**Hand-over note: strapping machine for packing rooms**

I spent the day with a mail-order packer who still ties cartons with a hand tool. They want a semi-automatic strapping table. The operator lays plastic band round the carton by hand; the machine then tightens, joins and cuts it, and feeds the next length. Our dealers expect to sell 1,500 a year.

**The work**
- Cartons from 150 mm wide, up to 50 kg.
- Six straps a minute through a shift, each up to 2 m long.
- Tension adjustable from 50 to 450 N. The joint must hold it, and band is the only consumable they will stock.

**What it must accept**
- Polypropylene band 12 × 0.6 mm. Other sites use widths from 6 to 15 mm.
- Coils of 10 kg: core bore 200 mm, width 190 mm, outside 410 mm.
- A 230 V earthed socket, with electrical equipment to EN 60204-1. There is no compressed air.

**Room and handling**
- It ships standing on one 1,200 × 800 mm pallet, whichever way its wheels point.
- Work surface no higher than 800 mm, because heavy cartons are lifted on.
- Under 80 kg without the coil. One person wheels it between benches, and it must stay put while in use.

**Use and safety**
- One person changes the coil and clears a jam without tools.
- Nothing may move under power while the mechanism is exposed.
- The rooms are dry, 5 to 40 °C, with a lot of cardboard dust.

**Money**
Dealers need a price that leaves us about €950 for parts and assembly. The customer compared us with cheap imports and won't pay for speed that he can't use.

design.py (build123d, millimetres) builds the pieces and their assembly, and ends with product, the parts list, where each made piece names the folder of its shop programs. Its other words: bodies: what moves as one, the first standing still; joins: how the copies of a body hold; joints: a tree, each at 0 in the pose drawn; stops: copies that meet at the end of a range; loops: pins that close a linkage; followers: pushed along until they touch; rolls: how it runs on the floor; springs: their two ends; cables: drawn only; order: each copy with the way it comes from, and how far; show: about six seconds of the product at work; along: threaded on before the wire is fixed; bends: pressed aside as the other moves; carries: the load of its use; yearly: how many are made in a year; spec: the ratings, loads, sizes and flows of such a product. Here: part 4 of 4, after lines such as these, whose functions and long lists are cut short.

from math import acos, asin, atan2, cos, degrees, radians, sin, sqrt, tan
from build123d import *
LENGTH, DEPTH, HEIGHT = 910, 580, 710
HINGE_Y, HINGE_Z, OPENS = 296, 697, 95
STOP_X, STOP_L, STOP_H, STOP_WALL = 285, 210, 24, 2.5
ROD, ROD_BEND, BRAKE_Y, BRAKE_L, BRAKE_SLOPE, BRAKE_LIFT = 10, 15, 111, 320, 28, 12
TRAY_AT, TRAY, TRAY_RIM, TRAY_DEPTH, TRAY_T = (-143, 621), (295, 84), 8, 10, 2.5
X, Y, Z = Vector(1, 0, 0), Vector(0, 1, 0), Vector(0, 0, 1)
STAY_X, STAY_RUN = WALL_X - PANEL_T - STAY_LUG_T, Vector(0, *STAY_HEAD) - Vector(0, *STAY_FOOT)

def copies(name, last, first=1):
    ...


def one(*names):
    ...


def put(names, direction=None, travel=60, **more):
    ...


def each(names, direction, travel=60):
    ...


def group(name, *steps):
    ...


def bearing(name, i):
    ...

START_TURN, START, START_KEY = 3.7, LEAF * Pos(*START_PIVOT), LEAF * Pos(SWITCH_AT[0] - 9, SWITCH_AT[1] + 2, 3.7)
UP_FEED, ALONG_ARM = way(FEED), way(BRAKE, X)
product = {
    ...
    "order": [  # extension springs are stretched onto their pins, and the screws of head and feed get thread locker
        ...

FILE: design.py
        group("deck", put("Deck-1"), put(copies("Wall nut", 2), -X), put(copies("Transformer nut", 2) + ["Earth stud-2"], -Z), put("@head", Z),
              put(copies("Head screw", 4), -Z), put("@feed", path=[X * 6, Z * 200]), put(copies("Feed screw", 2), -Z), put(copies("Feed nut", 2), Z, 20),
              put(one("Front fence", "Rear fence"), Z), put(copies("Fence screw", 4), Z),
              put(one("Solenoid", "Solenoid plunger"), -Y, 250), put(copies("Solenoid screw", 2), -Z),
              put(one("Transformer", "Transformer shroud"), Z, 200), put(copies("Transformer screw", 2), Z, 200)),
        put("@deck", path=[-X * 13.5, Z * 220]), put(copies("Deck washer", 2), Z, 220), put(copies("Deck screw", 2), Z, 220), put(copies("Wall screw", 2), X),
        group("bracket", put("Roller bracket-1"), put(copies("Wall nut", 4, 3), -X), put("Guide roller-1", X), put("Shoulder screw-1", -Y), put("Axle nut-1", Y)),
        put("@bracket", -Z, 100), put(copies("Wall screw", 4, 3), X),
        put(one("Power supply", "Supply terminals"), Z, 200), put(copies("Supply screw", 4), -Z, 30),
        put(["Board-1", *copies("Toothed washer", 2)], Z, 200), put(copies("Board screw", 6) + copies("Earth nut", 2), Z, 200),
        put(copies("Cable clip", 2), X, 30), put(copies("Cable clip", 4, 3), -Y, 30),
        put("Inlet-1", Y), put("Fan-1", -Y, 30), put(copies("Fan screw", 4), Y), put(copies("Fan nut", 4), -Y, 20),
        put(["Potentiometer-2", "Spindle-2"], -Y, 30), put("Dial nut-2", Y), put("Knob-2", Y),
        put("Sensor-3", Z), put("Sensor nut-3", path=[-Z * 30, Y * 30, Z * 100]),
        group("panel", put("Control panel-1"), put(one("Power switch", "Power rocker"), -Y), put(one("Button body", "Reset button"), -Y),
              put(["Button body-2", "Feed button-1"], -Y), put(copies("Button nut", 2), Y), put(one("Potentiometer", "Spindle"), Y),
              put("Dial nut-1", -Y), put("Knob-1", -Y)),
        group("housing", put("Bearing housing-1"), put(bearing("Bearing", 1), -Y), put(bearing("Bearing", 2), Y)),
        put("@housing", Y, 100), put(copies("Housing screw", 3) + ["Stop sleeve-1"], -Y), put("Brake peg-1", -Y), put("Peg nut-2", Y),
        group("shaft", put("Reel shaft-1"), put("Drum key-1", X), *each(one("Brake drum", "Shim pack", "End spacer"), Y, 120), put("Drive pin-1", -X)),
        put("@shaft", -Y, 100), put("Shaft clip-1", -Z, 100),
        group("brake", put("Brake arm-1"), put("Brake shoe-1", along="Brake arm-1"), *each(one("Push-on washer", "Arm roller", "Collar"), -Y, 80),
              put("Set screw-1", ALONG_ARM), put("Brake pin-1", -Y)),
        put("@brake", -Y, 100), put("Collar-2", Y), put("Set screw-2", X, 20), put("Spring peg-1", -Y), put("Peg nut-1", Y), put("Brake spring-1", -Y),
        put("Flange-1", path=[-Y * 280, X * 20 - Z * 43, -Y * 200]),
        group("spider", put("Core spider-1"), put("Spider hub-1", -Y)), put("@spider", -Y, 400), put("Set screw-4", Z, 30), put("Strap coil-1", -Y, 500),
        put("Flange-2", path=[-Y * 85, X * 20 - Z * 43, -Y * 200]), put("Hand nut-1", -Y), put("Strap-1", in_place="threaded"),
        *[group(f"stay {i}", put([f"Gas spring rod-{i}", f"Gas spring tube-{i}"]), put([f"Stay bush-{i}", f"Stay bush-{i + 2}"], X)) for i in (1, 2)],
        *each(["@stay 1", "@stay 2"], Z, 100), put("Stay screw-1", X, 20), put("Stay screw-2", -X, 20),
        group("top", put("Top-1"), put(one("Channel", "Weld stud") + copies("Top rib", 2) + copies("Top lug", 2), -Z), put("Edge strip-1", -Y), put("Hot sign-1", -Z),
              put("Package stop-1", Z), put(copies("Stop screw", 4) + ["Toothed washer-3"], -Z), put("Earth nut-3", -Z)),
        put("@top", Z),
        *[put(f"{name}-{i}", X * side * out, 20) for i, side in ((1, -1), (2, 1)) for name, out in (("Hinge screw", -1), ("Hinge bush", 1), ("Dome nut", 1))],
        *[put(f"Stay screw-{i}", path=[-X * x * 25, -Z * 60, X * (TRAY_AT[0] - x * (STAY_X - 30)), -Y * DEPTH]) for i, x in ((3, -1), (4, 1))],
        put("@panel", -Y, 80), put(copies("Panel screw", 4), -Y)],
    "show": [
        {"move": {"power": -24, "length": 60}, "seconds": 0.5},
        {"move": {"top": OPENS}, "seconds": 1},
        {"move": {"start lever": START_TURN}, "seconds": 0.3},
        {"move": {"camshaft": 45, "solenoid": 2}, "seconds": 0.4},
        {"move": {"feed": -240, "pinch roller": -420}, "seconds": 0.5},
        {"move": {"solenoid": 0}, "seconds": 0.1},
        {"move": {"camshaft": 360, "start lever": 0}, "seconds": 2, "steady": True},
        {"move": {"brake": BRAKE_LIFT, "solenoid": 2}, "seconds": 0.3},
        {"move": {"feed": 1040, "pinch roller": 1820, "reel": 175, "arm roller": 3980, "lower roller": 2650, "entry roller": 2650}, "seconds": 1.2},
        {"move": {"brake": 0, "solenoid": 0, "top": 0}, "seconds": 1}],
    "carries": [{"on": ["Top-1"], "newtons": 590}],
    "spec": {"size": [None, None, HEIGHT + STOP_H], "volts": 230, "watts": 400, "hot": {"Heater blade-1": 320, "Transformer-1": 70, "Transformer shroud-1": 70},
             "work": [{"drive": "camshaft", "by": "motor", "out": "anvil", "travel": 18, "newtons": 130, "rated": 12000},
                      {"drive": "camshaft", "by": "motor", "out": "press bar", "travel": 8, "newtons": 520, "rated": 12000}]}}
